**Product**
An electric hydraulic workshop press that stands on the floor, about 600 a year, middle price.

**Who needs it and why**
- Truck, farm-machine and repair workshops that fit and remove bearings, bushes and gears, and straighten shafts.
- One person works it and often needs both hands on the job, so it must run from the hand or the foot.

**Pressing**
- Force: at least 440 kN, in occasional full-force pressings.
- Power stroke: at least 200 mm.
- Opening between press tip and table: from 100 mm or less to at least 700 mm, with no height left out.
- Work up to 700 mm wide passes between the sides.
- Pressed-out parts up to 180 mm across drop through the table.
- The line of force reaches 150 mm to either side of the middle without moving the work.
- Round shafts must lie steady.

**Speed and effort**
- Approach at 8 mm/s or more, but never over 10 mm/s: hold-to-run control is the only safeguard.
- Full return within 30 s, with warm oil.
- Changing the opening takes no more than 100 N by hand.

**Safety**
- The load holds when the control is let go or the power fails, and can be let off without power.
- No single electrical fault in a hand or foot control may start or keep up the pressing.

**Place and limits**
- Indoors, oily and dusty, 5 to 40 °C.
- Single-phase 230 V, 16 A socket; the mains may reach 253 V.
- Floor fixing: M12 anchors in concrete.
- At most 1,500 mm wide, 650 mm deep and 2,100 mm high.
- At most 350 kg without oil.

## Design

**What the brief turns into**

I design for 490 kN, 11 % over the 440 kN asked. The worst cases are the cylinder in the middle, which bends head and table most, and the cylinder right over to one side, which loads one pair of uprights most.

**1. A closed frame, not a C-frame**

Work 700 mm wide needs a throat of at least 350 mm in a C-frame. At 440 kN that puts 154 kN·m into the column over its whole height. In a closed H-frame the uprights mainly pull, and only head and table bend. It is open front and rear, so long shafts still pass in that direction.

- Four uprights of 90 x 15 mm S355 stand in two pairs, 860 mm between their centre lines and 770 mm clear.
- With the cylinder 165 mm over, the near pair takes 490 x 595/860 = 339 kN. Beside a 37 mm pin hole, one upright has 169,500/(53 x 15) = 213 MPa.
- Each head plate is 12 x 240 mm. Alone it would see 52.7 kN·m/115,200 mm³ = 457 MPa, and yield. Flange bars of 15 x 30 below and 15 x 40 above bring it to about 260 MPa. A plain plate would have to be 21 mm thick, adding 13 kg where the bars add 6.

**2. High pressure, small cylinder**

At an ordinary 250 bar, 440 kN takes a 150 mm bore and 3.5 litres for 200 mm of stroke. I take a 100 mm bore: 62.4 MPa x 7,854 mm² = 490 kN, with 1.73 litres for 220 mm.

- The barrel is 42CrMo4, 122 mm outside. Its plain wall has 318 MPa of hoop stress at the bore, 331 at the relief's 650 bar, and is tempered to yield at about 900.
- Gland, carriage plate and cap screw on, so no weld holds pressure or distorts the honed bore.
- A spring round the 67 mm rod lifts the ram. A double-acting cylinder would need a second pressure line and a running pump to come up.
- Near the end of the stroke the guide bush lifts a small poppet in the piston. The oil spills to a drain, and the gland never bears full pressure.

**3. Two pump stages, because the socket can't feed one**

440 kN at 8 mm/s is 3.5 kW in the oil alone. A 16 A socket gives 3.7 kW before losses. So a gear stage brings the ram down, and two 4 mm plungers do the pressing.

- The plungers deliver about 0.35 l/min: 0.7 mm/s, and 62.4 MPa x 5,800 mm³/s = 362 W. The other 138 W of a 500 W motor must cover gear stage and friction, which are still to be added up.
- A motor that speeds up without load, or at 253 V, would break the 10 mm/s limit. A spool with a 2.5 mm orifice therefore spills whatever exceeds 3.9 l/min from the gears. With the plungers that makes 4.3 to 4.5 l/min, or 9.1 to 9.5 mm/s.
- Relief is at 650 bar, set by shims under a screw that goes home, so that turning it can't raise the setting.

**4. A cylinder that rolls, but doesn't press on its rollers**

The cylinder hangs from four rollers inside the head and moves 165 mm each way. If the roller axles took the force, each 12 mm journal would see over 1,000 MPa in shear. So the carriage plate hangs on springs with a 2 mm gap under the head. Pressing closes the gap, and the plate bears straight on the head. The plate is tempered 42CrMo4, 60 mm thick in the middle and 30 mm at its seats.

**5. A table held by pins and moved by a winch**

- Six holes at 140 mm give openings from 80 to 780 mm. The 220 mm stroke overlaps each step, and a spindle in the rod adds 75 mm by hand.
- The 36 mm pins carry the load. It bends them with 169,500 x 16.5/4,580 = 611 MPa, so their 42CrMo4 must be ordered tempered to yield at 750. On the 12 mm bed plates alone they would bear with 392 MPa; 4 mm pads bring that to 294.
- Two bed plates with round ties between them leave 328 x 208 mm for parts to fall through; a tray below catches the smaller ones.
- The bed takes 800 N to lift. A plain drum of 31 mm radius on a 125 mm crank would need 198 N, and drop the bed when let go. A 32:1 worm at about 35 % efficiency needs 18 N, and its 4.8° lead should hold the bed against the 8.7° of friction that this implies; to be tried well oiled. A second rope keeps the bed level.
- The lifting rope is fixed to the bed through a spring. On a rigid fixing, a rope left taut could be overloaded by the ram: the bed settles by up to 2 mm of play in the pin holes and about 1 mm of stretch. The spring is tightened by 6 mm to 6 x 156 = 936 N, so the bed's 800 N don't move it. Another 3 mm bring it to 1,404 N, about a sixth of what breaks the rope.
- Two V-blocks carry shafts. End caps keep them on the bed.
- Shafts over about 770 mm long must lie front to rear, and on the bare bed they could roll from under the ram. A third block, the saddle, has two notches that run that way, 224 mm apart and over the bed's plates. Each takes 245 kN, with an estimated 200 MPa under the notch. The saddle is kept on the shelf.
- A bought stand with a V-head comes with the press, for the overhanging end. In the five lower holes the saddle's notches lie 719 to 1,279 mm above the floor, so the stand adjusts from 700 to 1,300. It stands loose and isn't drawn.

**6. Controls that act only while held**

The down and up buttons each have a pedal in parallel. Two relays, one in each mains conductor, feed the motor, each through its own contact and cores. A resistor brakes the motor. Check valves and a normally closed solenoid valve hold the load; a hand screw at the back lets it off without power.

**Making 600 a year**

- Frame, bed and feet: laser-cut plate and sawn bar, welded in jigs and powder coated. No dies or moulds are needed; of these pieces only the winch frame is folded.
- Brackets and covers in sheet: laser-cut, and folded where needed.
- Cylinder parts, pins, pulleys: turned; bore honed, rod ground and chromed.
- Pump block: milled from C45 bar, with straight drillings only. The pump plates are cast iron with ground faces.
- Tray and block caps: injection moulded, with draft and even walls.
- Unit cover: thermoformed. Tank: rotomoulded.
- Bought: motor, solenoid valve, gauge, hoses, switches, power supply, bearings, seals, ropes, crank, lamp, stand.

**Putting it together**

1. Weld and coat frame, bed and feet.
2. Bring the bed in tilted, swing it level and pin it.
3. Fit pulleys, winch and ropes, then feet, shelf and pedals.
4. Build the cylinder; a jig squeezes the return spring until the gland's thread catches.
5. Lower the roller axles into the head, lift the cylinder in from below and hang it.
6. Fit panels, scale, gauge and lamp.
7. Build and test the power unit aside, then bolt it on and connect it.
8. Fill, bleed, time the approach, proof-load, test the earthing and close the covers.

**Check against the brief**

- Force 440 kN: 490 kN by pressure and area; the structure is to be proved by a proof load. Head and bed may reach an estimated 290 MPa of the 355 at yield. The carriage plate has estimated local peaks of 520 MPa in its fillets and 680 in compression at its screw holes; the cap's fillet peaks at 700. 42CrMo4 may yield at 650 in the 60 mm plate, and at 550 in the bar for the 138 mm cap, so both need a higher specified yield or gentler shapes.
- Stroke 200 mm: met, 220, the last 2 without force.
- Opening 100 to 700 mm: met, 80 to 780 on the bare bed. The V-blocks and the saddle take 121 mm of it, so they don't fit under the ram at the top hole.
- Work 700 mm wide: met, just under 770 beside the winch guard.
- Drop-through 180 mm: met, 208 at the narrowest.
- Round shafts: met up to 59 mm in diameter. Up to about 770 mm long they lie on two V-blocks, from side to side between the uprights; longer ones lie front to rear in the saddle, with the stand under the overhanging end. Those over about 59 mm in diameter rest on the notches' edges, 42 mm apart; a largest diameter must be worked out, or the notches widened.
- Reach 150 mm: met, 165.
- Approach 8 to 10 mm/s: 9.1 to 9.5 calculated, 5 % under the limit; the spread of orifice and spool spring is to be calculated too, and the speed to be timed on each press.
- Return in 30 s: to be tested. I estimate 9 mm/s at half stroke in oil at 40 °C, but the spring weakens on the way up: about 26 s in all. That is too close for an estimate, and calls for a stronger spring or wider hose ends; cold oil is slower.
- Hand force 100 N: about 18 at the crank by calculation; drawing the pins is to be tested.
- Holding, and release without power: provided; to be tested.
- Single fault: two channels are provided; the board's circuit must be gone through fault by fault, and the trial on mains and the stopping time are still to come.
- Socket: met, 4 A of the 16.
- Anchors: met, 14 mm holes.
- Hand or foot: met, buttons and pedals.
- Oil, dust, 5 to 40 °C: to be tested.
- Size 1,500 x 650 x 2,100 mm: met, about 1,241 x 545 x 1,879 mm; 1,323 wide with the crank grip swung out.
- Mass 350 kg: the pieces add up to an estimated 304, without the loose stand; to be weighed.
- Price: not costed.

Trade-offs I accept: the flange welds are meant for a workshop's occasional full-force pressings, not endless production; their fatigue life has to be calculated before release. The bed sags by an estimated 0.9 mm at full load. Changing the cylinder's seals takes a spring jig.

The lifting rope must still be slackened before pressing. Its spring covers a rope merely left taut, but shuts after 4 mm: if the crank is wound on against the pins, the ram can overload the rope, and the bed may then drop when its pins are next drawn. This hazard stays open: the winch needs a clutch that slips before the spring gives by 1 mm. The second rope needs no spring: it pays out at one end of the bed what it takes up at the other, and is long enough to stretch if they settle unevenly.

design.py (build123d, millimetres) builds the pieces and their assembly, and ends with product, the parts list, where each made piece names the folder of its shop programs. Its other words: bodies: what moves as one, the first standing still; joins: how the copies of a body hold; joints: a tree, each at 0 in the pose drawn; after: joints that move first; stops: copies that meet at the end of a range; couples: gears, screws, belts and cables; followers: pushed along until they touch; springs: their two ends; cables: drawn only; order: each copy with the way it comes from, and how far; show: about six seconds of the product at work; along: threaded on before the wire is fixed; yearly: how many are made in a year; spec: the ratings, loads, sizes and flows of such a product; drives: what moves each axis; tools: tool points with their payload; unit: two parts of one bought reducer or screw; harnesses: wires and cables with their ends, holds and runs, cut to length; fills: oil, gas, sand, potting or vacuum in a vessel, not drawn. Part 1 of 6:

FILE: design.py
"""Electro-hydraulic H-frame workshop press, 50 tonnes."""

from math import acos, asin, cos, degrees, pi, radians, sin, sqrt, tan

from build123d import *


# Pipe threads (ISO 228): major diameter and pitch
G14, G14_PITCH = 13.16, 1.337
G18, G18_PITCH = 9.73, 0.907
PORT_DEPTH, PORT_STUD, PORT_DRILLED, PORT_SEAT = 13, 12, 17, 23
HOSE_END_L, HOSE_BORE, OIL_WAY = 45, 4.5, 7  # bores of hose ends and galleries, wide enough for the spring to push the oil back

# Sintered bushes (ISO 2795): wall, and interference in their seats
BUSH_WALL, BUSH_GRIP = 2, 0.04

# Uprights and ties
POST_X, POST_W, POST_T, POST_Z = 430, 90, 15, 118
POST_IN, POST_OUT = POST_X - POST_W / 2, POST_X + POST_W / 2
FACE_Y = 114
INNER_Y = FACE_Y - POST_T
HOLE_D, HOLE_Z, HOLE_PITCH, HOLES = 37, 522, 140, 6
TIE_X, TIE_H, TIE_T, TIE_HOLE_Y = 427, 48, 6, 32
TIE_Z = (470, 880, 1153)
RACK_X, RACK_Z, BAR_D = -390, 1473, 10
BLANK_X, BLANK_Z, BLANK_D = 413, 1665, 16
LIFT_AT, LIFT_D = (8, 1780), 45  # for the crane's hooks, under the panels

# Head
HEAD_Z, HEAD_H, HEAD_T = 1635, 240, 12
HEAD_TOP, HEAD_IN = HEAD_Z + HEAD_H, FACE_Y - HEAD_T
BAR_T, RAIL_H, HEAD_BAR_H = 15, 30, 40  # flange bars
WELD_BEVEL = 5
RAIL_Y, RAIL_TOP = HEAD_IN - BAR_T, HEAD_Z + RAIL_H
CROSS_X, CROSS_T, CROSS_H, CROSS_SHOULDER = 255, 5, 125, 68
SKIN_T, SHEET_T = 1, 1.5  # the head's panels; shelf and guard
SKIN_Y = FACE_Y + SKIN_T
HOOD = [(474, 1675), (474, 1824), (428, 1833), (389, HEAD_TOP + SKIN_T)]
BEAM_SCREW, POST_SCREW = (151, 1867), (462, 1698)
TOP_SCREW = (300, HEAD_IN - BAR_T / 2)
GAUGE_X, GAUGE_Z, GAUGE_D, GAUGE_DEPTH, GAUGE_SCREW = 315, 1772, 100, 38, 30
GAUGE_CLAMP_T, DOUBLER_T, DOUBLER_X, TEE_TURN = 2, 8, (235, 380), -45
GAUGE_SEAL_T = 2.5  # crushed from 3.2; it allows a whole turn to clock the tee, and the gauge's shoulder stays clear
LAMP_Z, LAMP_CABLE_D = 1700, 4.4  # its stud and its cable
SCALE_HALF, SCALE_Z, SCALE_H, SCALE_T, SCALE_GAP = 212, 1637, 55, 3, 8
SCALE_POST, SCALE_HOLE, SCALE_SINK = (160, 1680), 6.6, 13.5
SCALE_Y = SKIN_Y + SCALE_GAP
TICK_PITCH, TICKS_A_SIDE, TICK_W = 10, 14, 2
LOCK_Z = 1654

# Base
SHELF_Z, SHELF_SCREW = 180, (60, 161)
BASE_RAIL_Z, BASE_RAIL_H, BASE_RAIL_T, BASE_END_T = 111, 68, 2.5, 6
FOOT_T, FOOT_HALF, FOOT_TOP, FOOT_BOLT = 4, 267.5, 125, (62, 122)
FOOT_GAP = POST_W + 1.5  # its plates slip over the coated uprights
FOOT_X, FOOT_IN = POST_OUT - FOOT_GAP / 2, POST_OUT - FOOT_GAP - FOOT_T
PAD_Y, PAD_Z, SEAT_W, SEAT_T = 236, 17, 26, 6
TRAY_X, TRAY_Y, TRAY_DEPTH, TRAY_RIM, TRAY_WALL, TRAY_CORNER = 142, 67, 55, 6, 2, 5

# Bed, pins and blocks
BED_HOLE = 4
PIN_D, PIN_COLLAR, GRIP_L = 36, 6, 52
PIN_STUB = 24  # knurled under the grip
PIN_END, PIN_NOSE, PIN_TIP, LINCH_Y, LINCH_D, LINCH_HOLE = 170, 28, 12, 135, 6, 6.2  # behind the bed
PIN_Z = HOLE_Z + BED_HOLE * HOLE_PITCH - (HOLE_D - PIN_D) / 2
BED_Z = PIN_Z - (HOLE_D - PIN_D) / 2
BED_UP, BED_DOWN, BED_T = 98, 136, 12
BED_PAD_T, BED_PAD_W = 4, 76
BED_IN = FACE_Y + 1 + BED_PAD_T
BED_OUT, BED_TOP = BED_IN + BED_T, BED_Z + BED_UP
BED_MID = BED_Z + (BED_UP - BED_DOWN) / 2
BED_BAR_L, BED_BAR_H, BED_BAR_MIDDLE, BED_BAR_TIP = 680, 50, 240, 15
BED_TIE_D, BED_TIE_X, BED_TIE_Z = 12, 170, (BED_Z - BED_DOWN + 12, BED_TOP - 28)
BED_CROSS_X, BED_CROSS_H, BED_CROSS_T, BED_WINDOW = 371, 150, 5, (24, 64, 100)
GUIDE_STRIP_T, GUIDE_STRIP_W, GUIDE_SCREW = 8, 34, (90, 45)
LUG_T, LUG_HIGH, LUG_LOW = 8, 1064, 996
KEYHOLE_X = 288
BLOCK_X = (-71, 63)
BLOCK_W, BLOCK_L, BLOCK_H, WEB_T, WEB_H = 130, 2 * BED_OUT + 2, 35, 25, 86
SADDLE_X, SADDLE_WEB_Y = -285, 112  # its place on the shelf; in use its webs stand over the bed's plates
POCKET_X, POCKET_Y, POCKET_DEPTH, POCKET_R = (13, 57), (24, 92), 27, 10  # lighten a block from below
END_CAP_W, END_CAP_DEPTH, END_CAP_LIP, END_CAP_WALL, END_CAP_FLUTE = 79, 14, 12, 3, 31
PEG_X, PEG_Z, PEG_D, PEG_L, PEG_SCREW_Y, PEG_HOLE, PEG_COUNTERBORE, PEG_SCREW_L = 20, 17, 10, 30, 113, 6.5, 28, 45
PEG_SCREW_X = PEG_X - PEG_D / 2 + 0.6 + PEG_SCREW_L  # its tip is tight on the far wall of the peg's hole

# Ropes and winch
ROPE_X, ROPE_Y, ROPE_D = 400, 8, 4
PULLEY_R, PULLEY_W, PULLEY_BORE = POST_X - ROPE_X, 14, 18
PULLEY_SEAT, SHORT_BUSH_L = PULLEY_BORE + 2 * BUSH_WALL, 12
ROPE_BED, GROOVE_ANGLE = 2.2, 45
PULLEY_PIN_FLATS, PULLEY_PIN_THREAD, PULLEY_PIN_L = 24, 12, 25
PULLEY_HIGH, PULLEY_LOW = 1350, 142
SHIELD_X, SHIELD_Z, SHIELD_H, SHIELD_T = 390, 1196, 200, 2  # its lower edge
PULLEY_LEFT = ROPE_X - PULLEY_R
PULLEY_LUG_Y = ROPE_Y + PULLEY_W / 2 + 0.5
STUD_THREAD, STUD_L = 36, 70
ROPE_SPRING, ROPE_WASHER_T, LIFT_STUD_TIP = 28, 2, -42  # under the lifting rope's lug
WINCH_X, WINCH_Z, WINCH_DOWN, WINCH_UP, WINCH_HALF, WINCH_T = -431, 1300, 40, 57, 50, 4
CHEEK_W, CHEEK_RISE, GUARD_HALF, GUARD_SCREW = 66, 9, 72, (65, 8)
DRUM_R = -ROPE_X - WINCH_X
DRUM_AXLE_D, DRUM_BOLT_D, DRUM_BOLT_DEPTH, DRUM_BUSH_L = 16, 10, 24, 20
DRUM_SEAT = DRUM_AXLE_D + 2 * BUSH_WALL
DRUM_CHEEKS, ROPE_TURNS = (-21, -17, 19, 22), 5.25
WORM_MODULE, WHEEL_TEETH, WHEEL_W, WORM_D, WORM_L, WORM_Y = 2, 32, 14, 24, 36, 35
PRESSURE_ANGLE, LEAD_ANGLE = 20, asin(WORM_MODULE / WORM_D)
WORM_LEAD = pi * WORM_MODULE / cos(LEAD_ANGLE)
WORM_TIP, WORM_ROOT = WORM_D / 2 + WORM_MODULE, WORM_D / 2 - 1.25 * WORM_MODULE
WORM_GAP = WORM_LEAD / 2 - (WORM_D - 2 * WORM_ROOT) * tan(radians(PRESSURE_ANGLE))
WHEEL_R = WHEEL_TEETH * WORM_LEAD / (2 * pi)
WORM_Z = WINCH_Z + WHEEL_R + WORM_D / 2
WHEEL_BORE, WHEEL_SCREW_R, WHEEL_BACKLASH = 30, 21, 0.2
JOURNAL_D, WORM_BEARING_X, WORM_BEARING_W, WORM_SCREW = 12, 27, 14, 7
CRANK_X, CRANK_R, CRANK_HUB, CRANK_LEAN, CRANK_FOLD = -477, 125, 22, 35, 17
CRANK_PIN_HOLE = 3.98
CRANK_PIN_Z, CRANK_PIN_WAY = CRANK_X - CRANK_HUB / 2 - WINCH_X, Vector(sin(radians(CRANK_LEAN)), cos(radians(CRANK_LEAN)))
BAIL_X, BAIL_Z, BAIL_Y, BAIL_DROP, BAIL_BEND, BAIL_END = -450, 1611, 76, 163, 15, INNER_Y - 0.5
BAIL_LINE = [(0, -BAIL_END, 0), (0, -BAIL_Y, 0), (0, -BAIL_Y, -BAIL_DROP), (0, BAIL_Y, -BAIL_DROP), (0, BAIL_Y, 0), (0, BAIL_END, 0)]
EYE_T, EYE_SCREW = 6, 14

# Carriage
PLATE_W, PLATE_T, PLATE_Z = 200, 30, 1603
PLATE_Y = SCALE_Y + SCALE_T
BOSS_T, BOSS_Y, BOSS_FILLET, BARREL_SCREW_L = 60, RAIL_Y - 11, 10, 16  # the plate's thicker middle between the rails
AXLE_X, AXLE_W, HANGER_Y, HANGER_L = 80, 20, 62, 60
ROLLER_D, ROLLER_W, ROLLER_FLANGE = 30, 14, 3
ROLLER_SEAT = JOURNAL_D + 2 * BUSH_WALL
ROLLER_Y = RAIL_Y - 0.5 - ROLLER_FLANGE
AXLE_Z = RAIL_TOP + ROLLER_D / 2
HANGER_SPRING = PLATE_Z + BOSS_T + HANGER_L - AXLE_Z - AXLE_W / 2
SIDE_TRAVEL, SEAT_GAP = CROSS_X - AXLE_X - AXLE_W / 2, HEAD_Z - PLATE_Z - PLATE_T
BOW_X, BOW_Y, BOW_DROP, BOW_BEND = 57, -118, 45, 16
BOW_LINE = [(-BOW_X, 0, 0), (-BOW_X, 0, -BOW_DROP), (BOW_X, 0, -BOW_DROP), (BOW_X, 0, 0)]
BRACKET_T, POINTER_Z, POINTER_T = 5, 1665.5, 2
CLAMP_W, CLAMP_L, CLAMP_T, CLAMP_TONGUE, LOCK_THREAD = 14, 30, SCALE_GAP - 0.5, 11, 8

# Cylinder
FORCE, BAR = 490000, 624
BORE, ROD_D, BARREL_D, STROKE = 100, 67, 122, 220
TIP_Z, PRESS_HEAD_H, COLLAR_H = 1399, 47, 12
ROD_Z = TIP_Z + PRESS_HEAD_H + COLLAR_H
GLAND_Z, GLAND_D, GLAND_H = 1478, 132, 43
GLAND_FLOOR, GLAND_THREAD, GLAND_THREAD_L, MOUNT_THREAD, BARREL_PITCH, RELIEF_W = 10, 120, 28, 125, 2, 4
BARREL_Z, GLAND_MOUTH = GLAND_Z + GLAND_FLOOR, GLAND_FLOOR + GLAND_THREAD_L + 2
BAND_Z = PLATE_Z - BARREL_Z
RETURN_D, RETURN_WIRE, RETURN_SHUT, SPRING_PILOT = 95.5, 7.5, 104, 79.5
GUIDE_D, GUIDE_FLANGE, ROD_RING_Z, WIPER_Z, WIPER_W = 106, 7, 4.5, 1.5, 5
MOUTH_D, MOUTH_L, MOUTH_LEAD = 103.5, 88, 10  # the cup seal passes the drain untouched
RETURN_Z, RETURN_L = BARREL_Z + GUIDE_FLANGE, RETURN_SHUT + STROKE
PISTON_H, PISTON_BOSS, PISTON_THREAD, PISTON_PITCH, PISTON_SOCKET = 48, 24, 62, 1.5, 26
PISTON_Z = RETURN_Z + RETURN_L - PISTON_BOSS
GUIDE_H = PISTON_Z - STROKE - BARREL_Z
LOCK_SCREW_Z, WEAR_Z, WEAR_W, SEAL_Z, SEAL_W, SEAL_ROOT, BACKUP_T = 9, 25.5, 5.6, 33.3, 12.2, 85, 1.5  # on the piston
POPPET_X, POPPET_THROAT, POPPET_ROOM, POPPET_SEAT, POPPET_LIFT, POPPET_H, POPPET_SCREW_L = 35.5, 3.5, 5, 8, 2, 16, 6
CROWN_D, CROWN_H = 40, 2  # the piston's stop
CAP_D, CAP_H, CAP_FLAT, CAP_FEED, CAP_WAY, CAP_TURN = 138, 27, 61, 35, 6, -65
CAP_FILLET, CAP_RELIEF, CAP_RELIEF_R, CAP_THREAD_L = 2.5, 10, 6, 30
NOSE_D, NOSE_L, NOSE_PLAY, NOSE_RING_Z, NOSE_RING_W = 109, 14, 0.06, 2.5, 5  # the barrel's sealed end in the cap
BARREL_L = PISTON_Z + PISTON_H + CROWN_H - BARREL_Z
CAP_Z, CAP_PORT, CAP_SKIRT = BARREL_Z + BARREL_L, CAP_H / 2, NOSE_L + CAP_RELIEF + CAP_THREAD_L
ROD_L, ROD_BORE, ROD_GROUND = PISTON_Z + PISTON_SOCKET - ROD_Z, 40, ROD_D - 0.08
ROD_SHOULDER = ROD_L - PISTON_SOCKET - 1
SPINDLE_D, SPINDLE_PITCH, SPINDLE_L, SPINDLE_SHANK, SPINDLE_TRAVEL, STOP_SCREW_Z = 50, 3, 122, 46, 75, 8
SPINDLE_HEAD = COLLAR_H + STOP_SCREW_Z + 3 + SPINDLE_TRAVEL
SPIGOT_D, SPIGOT_PLAY, SPIGOT_L, DETENT_Z, DETENT_L, DETENT_BALL, DETENT_LIFT, DETENT_FLANK = 30, 0.25, 25, 14, 16, 4.5, 1.5, 40
DETENT_MOUTH = DETENT_LIFT + SPIGOT_PLAY / 2
DRAIN_Z, DRAIN_ANGLE, DRAIN_FLAT, DRAIN_SEAT, DRAIN_REACH, DRAIN_HOLE = 1532, 115, 60, 16, 12, 8.5

# Power unit: x along its front from the left corner, y toward its back, z from the floor
UNIT = Pos(484, -100, 0) * Rot(0, 0, -15)
COVER_W, COVER_D, COVER_Z, COVER_H, COVER_T, COVER_DRAFT = 220, 148, 1197, 498, 2.5, 1.5
COVER_BEVEL = (24, 55)
PANEL_W, PANEL_H, PANEL_Y = 122, 184, 20
STOP_AT, PILOT_AT, DOWN_AT, KEY_AT, UP_AT = (63, 1348), (38, 1297), (88, 1297), (38, 1241), (88, 1241)
BACK_T, MOUNT_T, MOUNT_Z, MOUNT_H, UNIT_TIE_T = 3, 4, 1245, 370, 8
BACK_Y = COVER_D - BACK_T
COVER_GAP = 0.5  # between its rim and the bracket
UNIT_TIE_Z, UNIT_BOLT_Y = (1268, 1592), (-70, 5)
MOUNT_WINDOW_Y, MOUNT_WINDOW_Z = (-75, 15), ((45, 150), (255, 325))
HANG_X, HANG_Z = 14, (1270, 1480, 1590)
TAB_X, TAB_Y, TAB_MARGIN, CLINCH_HOLE = (50, 150), 132, 12, 5.4
TOP_TAB_Z, TOP_TAB_SCREW_Z = 1672, 1680
BOARD_AT, BOARD_W, BOARD_H, BOARD_T, STANDOFF_L = (55, 1330), 90, 110, 1.6, 12
SUPPLY_AT, SUPPLY_L, SUPPLY_SCREW = (156, 1229), 79, 27.5
MAINS_AT, PEDAL_LEAD_AT, FUSE_AT, EARTH_AT = (22, 1219), (113, 1290), (52, 1219), (86, 1212)
CORD_D, FUSE_DEPTH = 6.4, 34
TOOTHED_T, EARTH_NUT_H, EARTH_LUG_T, EARTH_MOUTH = 0.5, 3.2, 0.8, (17, 0, 2.3)
EARTH_WAYS = (185, 0, 45)  # of the lugs of cord, power supply and motor
EARTH_STACK = (0, TOOTHED_T + EARTH_NUT_H + len(EARTH_WAYS) * EARTH_LUG_T)
BOND_AT, BOND_Y, BOND_MOUTH = (48, 1255), 82, (22, 0, 3.5)  # the frame's earth lead
CORD_X, CORD_PITCH, CORD_CLIP_Z, CORD_CLIP_PITCH, CORD_HOLE, CORD_HOLE_D = 461, 8, 235, 140, (452, -80), 20
HIGH_CLIP_Z, TIE_CLIP_Y, LOW_CLIP_AT, RAIL_CLIP_AT = 1198, (ROPE_Y, -52), (395, 138), (315, 146)
HOSE_CLIP_AT, HOSE_CLIP_DROP, HOSE_CLIP_T = (-60, 1825), 17, 1.6
VENT_X, VENT_W, VENT_Z = (140, 195), 5, [*range(1268, 1360, 12), *range(1644, TOP_TAB_Z, 12)]
SIGHT_X, SIGHT_W, SIGHT_Z = 110, 8, (1595, 1615)  # the oil shows between these levels with the ram up
GASKET_X, GASKET_Z, GASKET_T, GASKET_SQUEEZE = (1, 219), (-9, 12), 4, 0.6  # from the block's underside
DRIP_X, DRIP_Y, DRIP_T, DRIP_RIM, SPOUT_X, SPOUT_L = (4, 216), (9, BACK_Y - GASKET_T + GASKET_SQUEEZE), 1, 9, (203, 213), 17
DRIP_HOLES, DRIP_HOLE_D = [(43, 80), (24, 99)], 8  # for the leads of valve and work lamp
RESISTOR_AT, RESISTOR_SCREW, RESISTOR_TAG = (119, 1352), (10.7, 19.85), (35, 8)
RESISTOR_H, THERMAL_SWITCH = 15, (14, 10, 4.5)

# Pump: on its shaft, from the underside of the block
PUMP_X, PUMP_Z = 140, 1405
PUMP_HALF, PUMP_HALF_Y, PUMP_H, DECK_Z, NECK_D = 65, 55, 50, 64, 100
PUMP = UNIT * Pos(PUMP_X, BACK_Y - PUMP_HALF_Y, PUMP_Z)
PUMP_BOLTS = [(-48, 9), (-48, 42), (0, 42), (48, 9)]
MOTOR_CIRCLE, MOTOR_FLANGE, MOTOR_SPIGOT = 90, 8, 40
LIP_Z, LIP_D, LIP_W, LOW_BEARING_Z, HIGH_BEARING_Z, CRANK_ROOM = 9, 22, 6, 18, 41, 42
SPIGOT_DEPTH, TANG_Z, FLINGER_Z, WEEP_Z, WEEP_D = 2.5, 7, 7.8, 4, 5
COUPLING_Z, COUPLING_D, COUPLING_H, COUPLING_SLOT, COUPLING_DEPTH = -1.5, 16, 8, 3, 3.5
BEARING_SEAT, BEARING_W, BEARING_SHOULDER, BEARING_FLOAT = 28.02, 8, 24, 0.3  # bearing 6001: the lower is bonded in, the upper floats
SHAFT_Z, SHAFT_D, ECCENTRIC_D, QUILL_D, TANG_T, QUENCH_R = 3.3, 12.01, 17.01, 7.97, COUPLING_SLOT - 0.05, 0.5
CRANK_Z = LOW_BEARING_Z + BEARING_W
ECCENTRIC_Z = (CRANK_Z + 1, HIGH_BEARING_Z - 1)
GALLERY_Z, GALLERY_X, GALLERY_Y, PLUG_THREAD, PLUG_TAPPED = 33.5, 49, -30, 8, 12
GALLERY_D, GALLERY_STEP, GALLERY_END_D = 8, 80, 6
CAVITY_THREAD, CAVITY_PITCH, CAVITY_TAPPED, CAVITY_D, PLUNGER_ROOM = 16, 1.5, 13, 14.5, 9.5
RELEASE_Y, RELEASE_ROOM, RELEASE_NOSE, RELEASE_DEPTH, RELEASE_LIFT = 30, 22, 13, 32, 3
THROW, CAM_R, PLUNGER_D, PLUNGER_L, PLUNGER_FOOT, FOOT_D, FOOT_FILLET = 2.25, 17.5, 4, 21.75, 2, 9, 1
SLEEVE_X, SLEEVE_STEP, SLEEVE_SEAT, SLEEVE_RING_X, SLEEVE_END = 23, 33, 40, 42.5, 45
SLEEVE_NOSE, SLEEVE_D, SLEEVE_FLANGE = 6, 8, RELEASE_NOSE - 0.03
PLUG_X = SLEEVE_END + 0.5
INLET_D, OUTLET_BALL, OUTLET_POCKET, PLUG_NOSE, PLUG_NOSE_D = 2, 5, 11.5, 7, 10
INLET_X = CAM_R - THROW + PLUNGER_L + INLET_D / 2
GEAR_MODULE, GEAR_TEETH, GEAR_W, QUILL_HOLE = 0.7, 24, 8, 8.5
IDLER_X = round(GEAR_MODULE * GEAR_TEETH, 1)
GEAR_FACE, GEAR_BACKLASH, GEAR_ROOM, DRIVE_BORE, IDLER_BORE = GEAR_W - 0.06, 0.08, IDLER_X + 2 * GEAR_MODULE + 0.2, 8, 6.04
KEY_W, KEY_L, KEY_BED, KEYWAY_TOP = 2, 6, 2.8, 5  # DIN 6885
IDLER_PIN_D, DOWEL_D, PIN_GRIP, PIN_FIT, PIN_PLAY = 6, 4, 0.01, 0.02, 0.1
GEAR_Z, LID_T, LID_EAR, SUCTION_Z = DECK_Z + 10, 22, 46, 15.5
EAR_Y, EAR_RISE, STRAINER_STUD = 24, 5, 6
LID_Z = GEAR_Z + GEAR_W
PUMP_SCREWS = [(x, y) for x in (-22, 32) for y in (-14, 14)]
PUMP_DOWELS = [(-5, -18), (22, 17)]
CHECK_AT, BYPASS_AT, BYPASS_WELL_D, BYPASS_FLOOR = (IDLER_X / 2, GALLERY_Y), (IDLER_X / 2, -24), 20, 9
SUCTION_AT, STRAINER_AT, FEED_AT, RETURN_AT = (IDLER_X / 2, 11), (IDLER_X / 2, 35), (-8, 15), (-25, RELEASE_Y)
PUMP_PLATE_X = (-29, 39)
FEED_FORK, FEED_W = (SUCTION_AT[0], FEED_AT[1]), 5
CHECK_FLOOR, CHECK_SEAT_H, CHECK_ROOM, VALVE_SEAT, VALVE_SCREW, VALVE_H = 40, 11, 7.5, 3, 28, 38
VALVE_THREAD, VALVE_PITCH, VALVE_STUD, VALVE_FLATS = 10, 1, 8, 14
RELIEF_THROAT, BYPASS_THROAT, OUTLET_THROAT = 1.6, 4, 2.5
SPOOL_BORE, SPOOL_L, SPOOL_CUP, SPOOL_CROWN, SPOOL_ORIFICE, SPOOL_PLAY = 9, 8, 7.4, 1, 2.5, 0.04
SPOOL_FLOOR, SPOOL_PORT_D, SPOOL_PORT_Z = DECK_Z - 0.5, 3, GEAR_Z - 2.5
RELIEF_SEAT, RELIEF_SEAT_D, RELIEF_SEAT_GRIP, RELIEF_NECK, RELIEF_FLOOR, RELIEF_BORE, RELIEF_H = -26.5, 6, 0.02, 4.5, -25, 9, 24
RELIEF_STEM, RELIEF_GUIDE_Z, RELIEF_SPRING_Z, RELIEF_SHIM_T, COPPER_T = 4, -15.5, -7.5, 1, 1
RELIEF_SCREW, RELIEF_COLLAR_D, RELIEF_COLLAR_H = RELIEF_H + COPPER_T - VALVE_STUD, 14, 3
RELIEF_TAPPED = RELIEF_SCREW - 3 * VALVE_PITCH
NEEDLE_ANGLE = 60  # of relief poppet and release screw
SPILL_Y, SPILL_D, BRANCH_Y, BRANCH_D = 36, 5, 17, 4
BLEED_X, BLEED_THROAT, BLEED_SEAT, BLEED_TAPPED, BLEED_D, BLEED_GLAND, BLEED_RING_Z = 24, 3, 26, 18, 12, 10, -6.5
BLEED_LEAD, BLEED_LIFT, BLEED_STEM, BLEED_PIN_D, BLEED_PIN_Z = 1, 2, 8, 3, 32
BLEED_HUB_D, BLEED_HUB_Z, BLEED_HEAD_D, BLEED_HEAD_Z = 16, 28, 28, (36, 46)
TANK_X, TANK_Y, TANK_Z, TANK_T, TANK_NECK = (-118, 65), (-58, 54), (78, 240), 4, 106
NECK_LEAD, NECK_LEAD_ANGLE = 2, 30
FILLER_X, FILLER_D, FILLER_Z, TANK_DRAIN_X = 10, 30, 288, -70
BREATHER_D, BREATHER_H = 42, 13
TANK_BOSS_HOLE, TANK_BOSS_H, TANK_BOSS_TAPPED, TANK_BOSS_WAY = 12, 10, 8, 6
ELBOW_MOUTH, ELBOW_GRIP = 20, 15
SEAL_WASHER_T = 1.5
HOSE_Y, HOSE_Z, HOSE_SLOT = BACK_Y - PUMP_HALF_Y + GALLERY_Y, PUMP_Z + GALLERY_Z, 20
HOSE_D, DRAIN_D, SLOT_SEAL_T = 13, 6, 2
LINE_HOLES = [(0, HOSE_D + 1), (26, DRAIN_D), (39, LAMP_CABLE_D)]

# Pedals
PEDAL_X, PEDAL_W, PEDAL_FRONT, PEDAL_BACK, PEDAL_H, PEDAL_T = 222, 180, -275, -140, 97, 3
SWITCH_X, SWITCH_Y, SWITCH_SCREW, TREADLE_PIVOT = 51, -225, 30, (36, 12)
PEDAL_SCREWS = [(x, z) for x in (-64, 64) for z in (25, 55)]
PEDAL_GLAND_Z, SWITCH_HOLE, SWITCH_SINK = 30, 3.4, 6.8
PEDAL_ANCHOR_Y, PEDAL_ANCHOR_D = -240, 5.5  # a screw can fix the hood to the floor between the pedals
STRAP_Y, STRAP_W, STRAP_BOLT_Y, STRAP_BOLT_Z = -97, 50, 13, 86

SIDES = (-1, 1)
LEFT, RIGHT, FRONT, REAR, DOWN, UP = (-1, 0, 0), (1, 0, 0), (0, -1, 0), (0, 1, 0), (0, 0, -1), (0, 0, 1)
ORIGIN = (0, 0, 0)


# Sketches and features that many pieces share

def outline(corners, plane=Plane.XY):
    """A closed outline through corners (x, y) or (x, y, radius)."""
    if sum(a[0] * b[1] - b[0] * a[1] for a, b in zip(corners, corners[1:] + corners[:1])) < 0:
        corners = corners[::-1]
    with BuildSketch(plane) as sketch:
        Polygon(*[c[:2] for c in corners], align=None)
        for x, y, radius in [c for c in corners if len(c) == 3]:
            fillet(sketch.vertices().sort_by_distance((x, y, 0))[0], radius)
    return sketch.sketch


def symmetric(half):
    """The corners of an outline from those of its right half."""
    return half + [(-c[0], *c[1:]) for c in reversed(half) if c[0]]


def folded(line, thickness, radius, plane):
    """The section of a sheet along its middle line, with that inside radius at each bend."""
    points = [Vector(*p) for p in line]
    ways = [(b - a).normalized() for a, b in zip(points, points[1:])]
    faces = {-1: [], 1: []}
    for point, before, after in zip(points, ways[:1] + ways, ways + ways[-1:]):
        mitre = Vector(UP).cross(before + after) / (1 + before.dot(after))
        turn = before.cross(after).Z
        for side, face in faces.items():
            corner = point + mitre * side * thickness / 2
            bend = [radius if turn * side > 0 else radius + thickness] if abs(turn) > 1e-6 else []
            face.append((corner.X, corner.Y, *bend))
    return outline(faces[-1] + faces[1][::-1], plane)


def gear_outline(pitch_r, teeth, module, backlash):
    """Involute teeth of 20 degrees, the first on +x."""
    pressure = radians(PRESSURE_ANGLE)
    base, root, tip = pitch_r * cos(pressure), pitch_r - 1.25 * module, pitch_r + module
    start = max(base, root)
    radii = [start + (tip - start) * (k / 5) ** 1.5 for k in range(6)]

    def flank(r, tooth, side):
        roll = acos(min(base / r, 1))
        half = pi / (2 * teeth) - backlash / (2 * pitch_r) + tan(pressure) - pressure - tan(roll) + roll
        angle = 2 * pi * tooth / teeth + side * half
        return r * cos(angle), r * sin(angle)

    with BuildSketch() as sketch:
        with BuildLine():
            for k in range(teeth):
                for side in SIDES:
                    Spline(*[flank(r, k, side) for r in radii])
                    if root < base:
                        Line(flank(root, k, side), flank(base, k, side))
                ThreePointArc(flank(tip, k, -1), flank(tip, k, 0), flank(tip, k, 1))
                ThreePointArc(flank(root, k, 1), flank(root, k + 0.5, 0), flank(root, k + 1, -1))
        make_face()
    return sketch.sketch


def disc(d, plane):
    with BuildSketch(plane) as sketch:
        Circle(d / 2)
    return sketch.sketch


def hexagon(flats, z=0):
    with BuildSketch(Plane.XY.offset(z)) as sketch:
        RegularPolygon(flats / 2, 6, major_radius=False)
    return sketch.sketch


def slot(start, end, width, plane=Plane.XY):
    with BuildSketch(plane) as sketch:
        SlotCenterPoint((Vector(*start) + Vector(*end)) / 2, end, width)
    return sketch.sketch


def oblong(xs, ys, radius=0, plane=Plane.XY):
    corners = [(xs[0], ys[0]), (xs[1], ys[0]), (xs[1], ys[1]), (xs[0], ys[1])]
    return outline([(*c, radius) if radius else c for c in corners], plane)


def span(size):
    return -size / 2, size / 2


def block(xs, ys, zs, radius=0, mode=Mode.ADD):
    extrude(oblong(xs, ys, radius, Plane.XY.offset(zs[0])), zs[1] - zs[0], mode=mode)


def turn(profile, mode=Mode.ADD):
    """Revolves corners (diameter, z) or (diameter, z, radius) about z."""
    revolve(outline([(c[0] / 2, *c[1:]) for c in profile], Plane.XZ), Axis.Z, mode=mode)


def groove(root, outside, z, width):
    turn([(root, z), (outside, z), (outside, z + width), (root, z + width)], Mode.SUBTRACT)


def rims(part, d, *heights):
    """The round edges of that diameter, at those heights if any are given."""
    return [e for e in part.edges().filter_by(GeomType.CIRCLE) if abs(2 * e.radius - d) < 0.001 and (not heights or any(abs(e.arc_center.Z - z) < 0.001 for z in heights))]


def boss(d, length, at=ORIGIN, way=UP):
    extrude(disc(d, Plane(at, z_dir=way)), length)


def bore(d, depth, at=ORIGIN, way=UP):
    extrude(disc(d, Plane(at, z_dir=way)), depth, mode=Mode.SUBTRACT)


def blind_hole(d, depth, at, way):
    """Ends in the drill's point."""
    across = Plane(at, z_dir=way).x_dir
    section = outline([(0, 0), (d / 2, 0), (d / 2, depth), (0, depth + 0.3 * d)], Plane(at, across, across.cross(Vector(way))))
    revolve(section, Axis(at, way), mode=Mode.SUBTRACT)


def holes(d, places):
    """Through holes along z."""
    with Locations(*places):
        Hole(d / 2)


def both(x, y):
    return [(-x, y), (x, y)]


def ring(inside, outside, length):
    with BuildPart() as part:
        boss(outside, length)
        bore(inside, length)
    return part.part


def bush(inside, length):
    return ring(inside, inside + 2 * BUSH_WALL + BUSH_GRIP, length)


def bent_rod(points, radius):
    with BuildPart() as part:
        with BuildLine() as path:
            FilletPolyline(*points, radius=radius)
        sweep(disc(BAR_D, Plane(points[0], z_dir=Vector(points[1]) - Vector(points[0]))), path.wire())
    return part.part


def ball_rise(ball, seat):
    """How far a ball's centre stands off the round edge that it sits on."""
    return sqrt(ball**2 - seat**2) / 2


# Frame

def upright_blank():
    """On its line of holes, heights from the floor, the outer edge toward +x."""
    half = POST_W / 2
    extrude(outline([(-half, POST_Z), (half, POST_Z), (half, 1670), (half - 3, 1673), (half - 3, 1820), (-4, 1829), (3 - half, 1872), (-half, 1872)]), POST_T)
    holes(HOLE_D, [(0, HOLE_Z + k * HOLE_PITCH) for k in range(HOLES)])
    holes(5, [(POST_SCREW[0] - POST_X, POST_SCREW[1])])
    holes(LIFT_D, [LIFT_AT])


def make_right_upright():
    with BuildPart() as part:
        upright_blank()
        holes(PULLEY_BORE + 0.5, [(0, PULLEY_HIGH)])
        holes(BLANK_D, [(BLANK_X - POST_X, BLANK_Z)])
    return part.part


def left_upright(inner_face, way):
    with BuildPart() as part:
        upright_blank()
        for side in SIDES:
            bore(5, 9, (side * EYE_SCREW - BAIL_X - POST_X, BAIL_Z, inner_face), way)
    return part.part


def make_left_front_upright():
    return left_upright(POST_T, DOWN)


def make_left_rear_upright():
    return left_upright(0, UP)


def head_plate_blank():
    """Both ends are bevelled from both sides for the butt welds."""
    toe = POST_IN - WELD_BEVEL
    extrude(outline(symmetric([(toe, 0), (POST_IN, WELD_BEVEL), (POST_IN, HEAD_T - WELD_BEVEL), (toe, HEAD_T)]), Plane.XZ), -HEAD_H)
    holes(5, both(BEAM_SCREW[0], BEAM_SCREW[1] - HEAD_Z))


def make_front_head_plate():
    with BuildPart() as part:
        head_plate_blank()
        holes(GAUGE_D + 2, [(GAUGE_X, GAUGE_Z - HEAD_Z)])
        with Locations(*[Pos(x, z - HEAD_Z) * Rot(180, 0, 0) for x, z in both(*SCALE_POST)]):
            CounterSinkHole(SCALE_HOLE / 2, SCALE_SINK / 2, HEAD_T, 90)
    return part.part


def make_gauge_doubler():
    """Carries the head's shear round the gauge's hole"""
    with BuildPart() as part:
        block([x - GAUGE_X for x in DOUBLER_X], (RAIL_TOP - GAUGE_Z, HEAD_TOP - HEAD_BAR_H - GAUGE_Z), (0, DOUBLER_T))
        block((-POST_IN, CROSS_X + CROSS_T - GAUGE_X), (-HEAD_H, HEAD_Z + CROSS_SHOULDER - GAUGE_Z), (0, DOUBLER_T), 6, Mode.SUBTRACT)  # room for a roller
        Hole(GAUGE_D / 2 + 1)
    return part.part


def make_rear_head_plate():
    with BuildPart() as part:
        head_plate_blank()
        holes(5, [(HOSE_CLIP_AT[0], HOSE_CLIP_AT[1] - HEAD_Z)])
    return part.part


def make_carriage_rail():
    """Lower flange of the head: the rollers run on top, the carriage seats underneath."""
    with BuildPart() as part:
        block((-POST_IN, POST_IN), span(BAR_T), (0, RAIL_H))
    return part.part


def make_head_bar():
    with BuildPart() as part:
        block((-POST_IN, POST_IN), span(BAR_T), (-HEAD_BAR_H, 0))
        for side in SIDES:
            bore(5, 14, (side * TOP_SCREW[0], 0, 0), DOWN)
    return part.part


def head_cross_plate(front):
    """Its tongue stops the carriage's axle; the rollers pass beside it, the plate under it."""
    tongue, low = ROLLER_Y - 3, PLATE_Z + BOSS_T + 5 - HEAD_Z
    with BuildPart() as part:
        extrude(outline([(tongue, low, 3), (tongue, CROSS_SHOULDER, 3), (HEAD_IN, CROSS_SHOULDER), (HEAD_IN, CROSS_H), (-front, CROSS_H), (-front, CROSS_SHOULDER),
                         (-tongue, CROSS_SHOULDER, 3), (-tongue, low, 3)]), CROSS_T)
        holes(10.5, [(0, LAMP_Z - HEAD_Z)])
    return part.part


def make_left_cross_plate():
    return head_cross_plate(HEAD_IN)


def make_right_cross_plate():
    return head_cross_plate(HEAD_IN - DOUBLER_T)


def make_tie():
    with BuildPart() as part:
        block((-INNER_Y, INNER_Y), span(TIE_H), (0, TIE_T))
    return part.part


def make_tapped_tie():
    with BuildPart() as part:
        block((-INNER_Y, INNER_Y), span(TIE_H), (0, TIE_T))
        holes(8, both(TIE_HOLE_Y, 0))
    return part.part


def make_unit_tie():
    with BuildPart() as part:
        block((-INNER_Y, INNER_Y), span(30), (0, UNIT_TIE_T))
        holes(8, [(y, 0) for y in UNIT_BOLT_Y])
        holes(4, [(BOND_Y, 0)])
    return part.part


def make_rack_bar():
    with BuildPart() as part:
        boss(BAR_D, 2 * INNER_Y)
    return part.part


def make_base_rail():
    with BuildPart() as part:
        block((-POST_OUT, POST_OUT), (0, BASE_RAIL_H), (0, BASE_RAIL_T), 3)
        with Locations(*both(FOOT_IN + FOOT_T / 2, 0)):
            Box(FOOT_T + 2, 2 * (FOOT_TOP + 1 - BASE_RAIL_Z), 2 * BASE_RAIL_T, mode=Mode.SUBTRACT)
    return part.part


def make_base_end():
    with BuildPart() as part:
        extrude(outline(symmetric([(78, 105), (86, POST_Z + 2), (INNER_Y, POST_Z + 2), (INNER_Y, SHELF_Z - 2 * SHEET_T)])), BASE_END_T)
        holes(11, both(*FOOT_BOLT))
        holes(6, both(*SHELF_SCREW))
    return part.part


def make_pulley_lug():
    """One hole serves the right pulley, the other the left."""
    with BuildPart() as part:
        root, tip = POST_W / 2 - BASE_END_T, PULLEY_LEFT - POST_X - 18
        extrude(outline([(root, -18), (root, 18), (tip, 18, 12), (tip, -18, 12)]), LUG_T)
        holes(12.5, [(0, 0), (PULLEY_LEFT - POST_X, 0)])
    return part.part


def make_pulley_shield():
    """Keeps hands from the upper pulley."""
    with BuildPart() as part:
        block((-INNER_Y, INNER_Y), (0, SHIELD_H), (0, SHIELD_T))
    return part.part


def make_winch_frame():
    """A hat section about the drum's axis."""
    flange, back, cheek = RACK_X - WINCH_X, -POST_OUT + WINCH_T / 2 - WINCH_X, WINCH_HALF + WINCH_T / 2
    worm = WORM_Z - WINCH_Z
    with BuildPart() as part:
        line = [(flange, -INNER_Y), (flange, -cheek), (back, -cheek), (back, cheek), (flange, cheek), (flange, INNER_Y)]
        extrude(folded(line, WINCH_T, WINCH_T, Plane.XY.offset(-WINCH_DOWN)), WINCH_DOWN + WINCH_UP)
        for side in SIDES:
            extrude(oblong(span(CHEEK_W), (-WINCH_DOWN - CHEEK_RISE, WINCH_UP + CHEEK_RISE), 25, Plane.XZ.offset(side * cheek)), WINCH_T / 2, both=True)
        for side in SIDES:
            bore(4, WINCH_T, (flange - WINCH_T / 2, side * GUARD_SCREW[0], GUARD_SCREW[1]), RIGHT)
            for x in (-WORM_BEARING_X, WORM_BEARING_X):
                bore(5.5, WINCH_T, (x, WINCH_HALF, worm + side * WORM_SCREW), REAR)
        extrude(slot((WORM_Y, worm), (WORM_Y, worm + 20), JOURNAL_D + 4, Plane.YZ.offset(back)), WINCH_T, both=True, mode=Mode.SUBTRACT)
        bore(10.5, 2 * INNER_Y, (0, -INNER_Y, 0), REAR)
    return part.part


def make_winch_guard():
    """Keeps fingers from the gears; the rope can be inspected through its slot."""
    with BuildPart() as part:
        block((-GUARD_HALF, GUARD_HALF), (-WINCH_DOWN, WINCH_UP), (0, SHEET_T), 2)
        block((-16, ROPE_Y + ROPE_D), (-2 * WINCH_DOWN, 32), (0, SHEET_T), 3, Mode.SUBTRACT)
        holes(4.5, both(*GUARD_SCREW))
    return part.part


def foot_plate_blank(middle):
    extrude(outline(symmetric([(175, 70, 12), (214, 0), (FOOT_HALF, 0), (249, 90, 15), (203, FOOT_TOP, 15), *middle])), FOOT_T)


def make_outer_foot_plate():
    with BuildPart() as part:
        foot_plate_blank([(122, FOOT_TOP, 4), (104, 148, 4)])
        holes(11, both(*FOOT_BOLT))
    return part.part


def make_inner_foot_plate():
    with BuildPart() as part:
        foot_plate_blank([(50, FOOT_TOP, 4), (36, 102, 6)])  # room for pulley and rope
        holes(6.6, [(STRAP_Y + side * STRAP_BOLT_Y, STRAP_BOLT_Z) for side in SIDES])
    return part.part


def make_foot_pad():
    with BuildPart() as part:
        block(span(FOOT_GAP), span(48), (0, FOOT_T))
        holes(14, [(0, 0)])  # floor anchor M12
    return part.part


def make_foot_seat():
    with BuildPart() as part:
        block(span(FOOT_GAP), span(SEAT_W), (-SEAT_T, 0))
    return part.part


# Covers, scale, shelf and tray

def head_panel_blank():
    corners = [(POST_IN + 4, HEAD_Z + 0.5), (405, 1668, 4), *HOOD]
    extrude(outline(symmetric([(c[0], c[1] - HEAD_Z, *c[2:]) for c in corners])), SKIN_T)
    holes(5.5, [p for x, z in (BEAM_SCREW, POST_SCREW) for p in both(x, z - HEAD_Z)])
    holes(BLANK_D + 3, [(BLANK_X, BLANK_Z - HEAD_Z)])


def make_front_panel():
    with BuildPart() as part:
        head_panel_blank()
        holes(GAUGE_D + 1, [(GAUGE_X, GAUGE_Z - HEAD_Z)])
        holes(6.6, both(SCALE_POST[0], SCALE_POST[1] - HEAD_Z))
    return part.part


def make_rear_panel():
    with BuildPart() as part:
        head_panel_blank()
    return part.part


def make_head_top():
    with BuildPart() as part:
        line = symmetric([(x - SKIN_T / 2, z - SKIN_T / 2 - HEAD_TOP) for x, z in HOOD])
        extrude(folded(line, SKIN_T, SKIN_T, Plane.XZ), FACE_Y - 0.3, both=True)
        holes(5.5, [p for side in SIDES for p in both(TOP_SCREW[0], side * TOP_SCREW[1])])
    return part.part


def ticks():
    """Place and ends of each tick; every fifth is long."""
    return [(k * TICK_PITCH, SCALE_H - (8 if k % 5 else 14), SCALE_H - 1) for k in range(-TICKS_A_SIDE, TICKS_A_SIDE + 1)]


def make_scale():
    with BuildPart() as part:
        extrude(outline(symmetric([(SCALE_HALF, 0, 2), (SCALE_HALF, 29, 5), (SCALE_HALF - 40, SCALE_H, 5)])), SCALE_T)
        block(span(2 * SIDE_TRAVEL + 16), (LOCK_Z - SCALE_Z - 7, LOCK_Z - SCALE_Z + 8), (0, SCALE_T), 2, Mode.SUBTRACT)
        with BuildSketch(Plane.XY.offset(SCALE_T)):
            for x, low, high in ticks():
                with Locations((x, (low + high) / 2)):
                    Rectangle(TICK_W, high - low)
        extrude(amount=-0.3, mode=Mode.SUBTRACT)
    return part.part


def make_scale_post():
    return ring(6, 16, SCALE_GAP)


def tray_bowl(wall, lean, z):
    """The bowl's outline, stepped in at the two grips; its corners keep the wall even."""
    grow = wall - lean
    x, y, convex, concave = TRAY_X + grow, TRAY_Y + grow, TRAY_CORNER + wall, TRAY_CORNER - wall
    half = [(-x, -y, convex), (x - 29, -y, convex), (x - 29, -15 - grow, concave), (x, -15 - grow, convex)]
    return outline([(side * a, side * b, radius) for side in (1, -1) for a, b, radius in half], Plane.XY.offset(z))


def tray_rim(grow, z):
    x, y = TRAY_X + 10 + grow, TRAY_Y + 10 + grow
    half = [(-x, -y), (x + 10, -y), (x + 10, -24 + grow / 2), (x, -14 + grow / 2)]
    return outline([(side * a, side * b, 4) for side in (1, -1) for a, b in half], Plane.XY.offset(z))


def make_shelf():
    middle, end, edge = -SHEET_T / 2, POST_OUT + SHEET_T / 2, FACE_Y - 1.5 * SHEET_T
    with BuildPart() as part:
        extrude(folded(symmetric([(end, -30), (end, middle)]), SHEET_T, SHEET_T, Plane.XZ), INNER_Y - 1, both=True)
        extrude(folded(symmetric([(edge, -18), (edge, middle)]), SHEET_T, SHEET_T, Plane.YZ), POST_IN - 2, both=True)
        extrude(tray_bowl(TRAY_WALL, 0, 0), -SHEET_T, mode=Mode.SUBTRACT)
        holes(CORD_HOLE_D, [CORD_HOLE])
        for side in SIDES:
            extrude(slot((side * 356, ROPE_Y), (side * 500, ROPE_Y), 2 * ROPE_D), -40, mode=Mode.SUBTRACT)
            bore(6.6, 1000, (-500, side * SHELF_SCREW[0], SHELF_SCREW[1] - SHELF_Z), RIGHT)
    return part.part


def make_tray():
    floor, lean = TRAY_RIM - TRAY_DEPTH, 14
    with BuildPart() as part:
        loft([tray_rim(0, 0), tray_rim(-0.3, TRAY_RIM)])
        fillet(part.edges().group_by(Axis.Z)[-1], 2.5)
        loft([tray_rim(-TRAY_WALL, 0), tray_rim(-TRAY_WALL - 0.2, TRAY_RIM - TRAY_WALL)], mode=Mode.SUBTRACT)
        loft([tray_bowl(TRAY_WALL, lean + 0.5, floor - TRAY_WALL), tray_bowl(TRAY_WALL, 0, TRAY_RIM)])
        loft([tray_bowl(0, lean, floor), tray_bowl(0, 0, TRAY_RIM)], mode=Mode.SUBTRACT)
        for z, radius in ((floor - TRAY_WALL, 1.5 + TRAY_WALL), (floor, 1.5), (TRAY_RIM - TRAY_WALL, 0.6)):
            fillet(part.faces().filter_by(Plane.XY).filter_by_position(Axis.Z, z - 0.1, z + 0.1).edges(), radius)
        fillet(part.faces().sort_by(Axis.Z)[-1].inner_wires()[0].edges(), 2.5)
        with BuildSketch(Plane.XY.offset(TRAY_RIM)):
            with Locations(*[(side * (TRAY_X - 4), -side * 48) for side in SIDES]):
                with GridLocations(8, 0, 5, 1):
                    SlotOverall(44, 1.6, rotation=90)
        extrude(amount=0.5, taper=30)
        fillet(part.edges(Select.LAST).filter_by_position(Axis.Z, TRAY_RIM - 0.1, TRAY_RIM + 0.1), 0.6)
    return part.part

# Bed, pins and blocks

def make_bed_plate():
    with BuildPart() as part:
        lower = [(386, -BED_DOWN, 6), (420, -82, 14), (440, -82, 12), (447, -97, 3), (POST_OUT, -97, 4)]
        extrude(outline(symmetric([*lower, (POST_OUT, 71, 4), (405, 80, 8), (394, BED_UP, 4)])), BED_T)
        holes(HOLE_D, both(POST_X, 0))
        holes(16, both(KEYHOLE_X, 10))
        for side in SIDES:
            extrude(slot((side * KEYHOLE_X, 10), (side * KEYHOLE_X, -11), 10), BED_T, mode=Mode.SUBTRACT)
    return part.part


def make_bed_bar():
    """A flange of the bed, deepest where it bends most."""
    with BuildPart() as part:
        extrude(outline(symmetric([(BED_BAR_L / 2, 0), (BED_BAR_L / 2, BED_BAR_TIP), (BED_BAR_MIDDLE / 2, BED_BAR_H)])), BAR_T / 2, both=True)
    return part.part


def make_bed_tie():
    """Keeps the bed's sides from twisting: the lower ties pull, the upper ones prop."""
    with BuildPart() as part:
        Cylinder(BED_TIE_D / 2, 2 * (BED_IN - BAR_T))
    return part.part


def make_bed_pad():
    """Widens the pin's bearing in the bed plate."""
    with BuildPart() as part:
        block(span(BED_PAD_W), span(BED_PAD_W), (0, BED_PAD_T), 25)
        Hole(HOLE_D / 2)
    return part.part


def make_bed_cross_plate():
    with BuildPart() as part:
        block((-BED_IN, BED_IN), span(BED_CROSS_H), (0, BED_CROSS_T))
        for side in SIDES:
            block([side * y for y in BED_WINDOW[:2]], span(BED_WINDOW[2]), (0, BED_CROSS_T), 12, Mode.SUBTRACT)
        holes(6, [p for side in SIDES for p in both(GUIDE_SCREW[0], side * GUIDE_SCREW[1])])
    return part.part


def make_guide_strip():
    """Slides on the edge of an upright; from the line of its screws."""
    edge = FACE_Y - 1 - GUIDE_SCREW[0]
    with BuildPart() as part:
        block((edge - GUIDE_STRIP_W, edge), span(BED_CROSS_H), (0, GUIDE_STRIP_T), 3)
        holes(6.6, [(0, side * GUIDE_SCREW[1]) for side in SIDES])
    return part.part


def make_rope_lug():
    root = BED_CROSS_X + BED_CROSS_T - ROPE_X
    with BuildPart() as part:
        extrude(outline([(root, -20), (14, -20, 10), (14, 20, 10), (root, 20)]), LUG_T / 2, both=True)
        holes(9, [(0, 0)])
    return part.part


def make_rope_spring():
    """Of wire 4, tightened from a length of 34. It gives way as the bed settles on its pins, before the lifting rope is overloaded."""
    return ring(12, 20, ROPE_SPRING)


def make_bed_pin():
    """From the face of its collar. Its long nose finds the rear holes, and a linch pin behind the bed keeps it home."""
    length, stub = BED_OUT + PIN_END, -PIN_COLLAR - GRIP_L + 4
    with BuildPart() as part:
        turn([(0, stub), (PIN_STUB - 2, stub), (PIN_STUB, stub + 3), (PIN_STUB, -PIN_COLLAR), (40, -PIN_COLLAR), (40, 0), (PIN_D, 0), (PIN_D, length - PIN_NOSE), (PIN_TIP, length), (0, length)])
        chamfer(rims(part, 40), 0.4)
        bore(LINCH_HOLE, PIN_D, (-PIN_D / 2, 0, BED_OUT + LINCH_Y), RIGHT)
    return part.part


def make_pin_grip():
    seat = PIN_STUB - 0.1
    with BuildPart() as part:
        turn([(seat, 0), (38.5, 0), (37, GRIP_L, 5), (0, GRIP_L), (0, GRIP_L - 3), (seat, GRIP_L - 3, 2)])
        chamfer(rims(part, seat, 0), 0.6)
    return part.part


def make_block_base():
    with BuildPart() as part:
        block(span(BLOCK_W), span(BLOCK_L), (0, BLOCK_H))
        for end in SIDES:
            for side in SIDES:
                block([side * x for x in POCKET_X], [end * y for y in POCKET_Y], (0, POCKET_DEPTH), POCKET_R, Mode.SUBTRACT)
                blind_hole(PEG_D, PEG_L + 2, (side * PEG_X, end * BLOCK_L / 2, PEG_Z), (0, -end, 0))
            mouth = (BLOCK_W / 2, end * PEG_SCREW_Y, PEG_Z)
            bore(6, BLOCK_W / 2 - PEG_X, mouth, LEFT)
            blind_hole(PEG_HOLE, PEG_COUNTERBORE, mouth, LEFT)
    return part.part


def make_block_web():
    with BuildPart() as part:
        extrude(outline(symmetric([(104, 0), (104, 19, 10), (55, WEB_H, 3), (21, WEB_H), (0, WEB_H - 21, 3)])), WEB_T)
    return part.part


def make_saddle_web():
    """Its notch carries long shafts, which lie front to rear."""
    with BuildPart() as part:
        extrude(outline(symmetric([(62, 0), (62, 40, 10), (40, WEB_H, 3), (21, WEB_H), (0, WEB_H - 21, 3)])), WEB_T)
    return part.part


def block_cap_blank():
    wall, deep, root = END_CAP_WALL, END_CAP_DEPTH, (Align.CENTER, Align.CENTER, Align.MAX)
    with BuildPart() as room:
        extrude(oblong(span(END_CAP_W - 2 * wall), (wall - END_CAP_LIP, BLOCK_H - wall), 1.5), deep - wall, taper=1)
        fillet(room.edges().group_by(Axis.Z)[-1], 1)
    with BuildPart() as part:
        extrude(oblong(span(END_CAP_W), (-END_CAP_LIP, BLOCK_H), 1.5 + wall), deep, taper=1)
        fillet(part.edges().group_by(Axis.Z)[-1], 1 + wall)
        add(room.part, mode=Mode.SUBTRACT)
        extrude(oblong(span(50), (-1, 24), 2, Plane.XY.offset(deep)), -0.5, taper=30, mode=Mode.SUBTRACT)
        for side in SIDES:
            extrude(slot((side * END_CAP_FLUTE, -5), (side * END_CAP_FLUTE, 28), 2, Plane.XY.offset(deep)), -0.5, taper=30, mode=Mode.SUBTRACT)
        fillet(part.faces().filter_by(Plane.XY).filter_by_position(Axis.Z, deep - 0.6, deep - 0.4).edges(), 0.6)
        with Locations(*[(side * PEG_X, PEG_Z, deep - wall) for side in SIDES]):
            Cone(PEG_D / 2 - 0.3, PEG_D / 2 + 0.06, PEG_L + deep - wall, align=root)
            Cone(PEG_D / 2 - 1.25, PEG_D / 2 - 1.6, PEG_L + deep - wall, align=root, mode=Mode.SUBTRACT)
        fillet(rims(part, PEG_D + 0.12) + rims(part, PEG_D - 3.2), 0.6)
    return part.part


def make_block_cap():
    """Hangs over the bed's edge and keeps the block on it; a screw through one peg pins it in the base."""
    blank = block_cap_blank()
    with BuildPart() as part:
        add(blank)
        bore(PEG_HOLE, END_CAP_W, (-END_CAP_W / 2, PEG_Z, PEG_SCREW_Y - BLOCK_L / 2), RIGHT)
    return part.part


# Winch, pulleys and side handle

def make_pulley():
    rim, half, flank = 2 * PULLEY_R + 8, PULLEY_W / 2, radians(GROOVE_ANGLE / 2)
    apex = 2 * (PULLEY_R + ROPE_BED - ROPE_BED / sin(flank)) - ROPE_D
    mouth = (rim - apex) / 2 * tan(flank)
    with BuildPart() as part:
        turn([(PULLEY_SEAT, -half), (rim, -half), (rim, -mouth), (apex, 0, ROPE_BED), (rim, mouth), (rim, half), (PULLEY_SEAT, half)])
        chamfer(rims(part, rim, -half, half) + rims(part, PULLEY_SEAT), 0.5)
    return part.part


CLIP_T = 1.3
CLIP_Y = (-INNER_Y + 0.3, ROPE_Y - PULLEY_W / 2 - 0.2 - CLIP_T, ROPE_Y + PULLEY_W / 2 + 0.2, INNER_Y - 0.3 - CLIP_T)
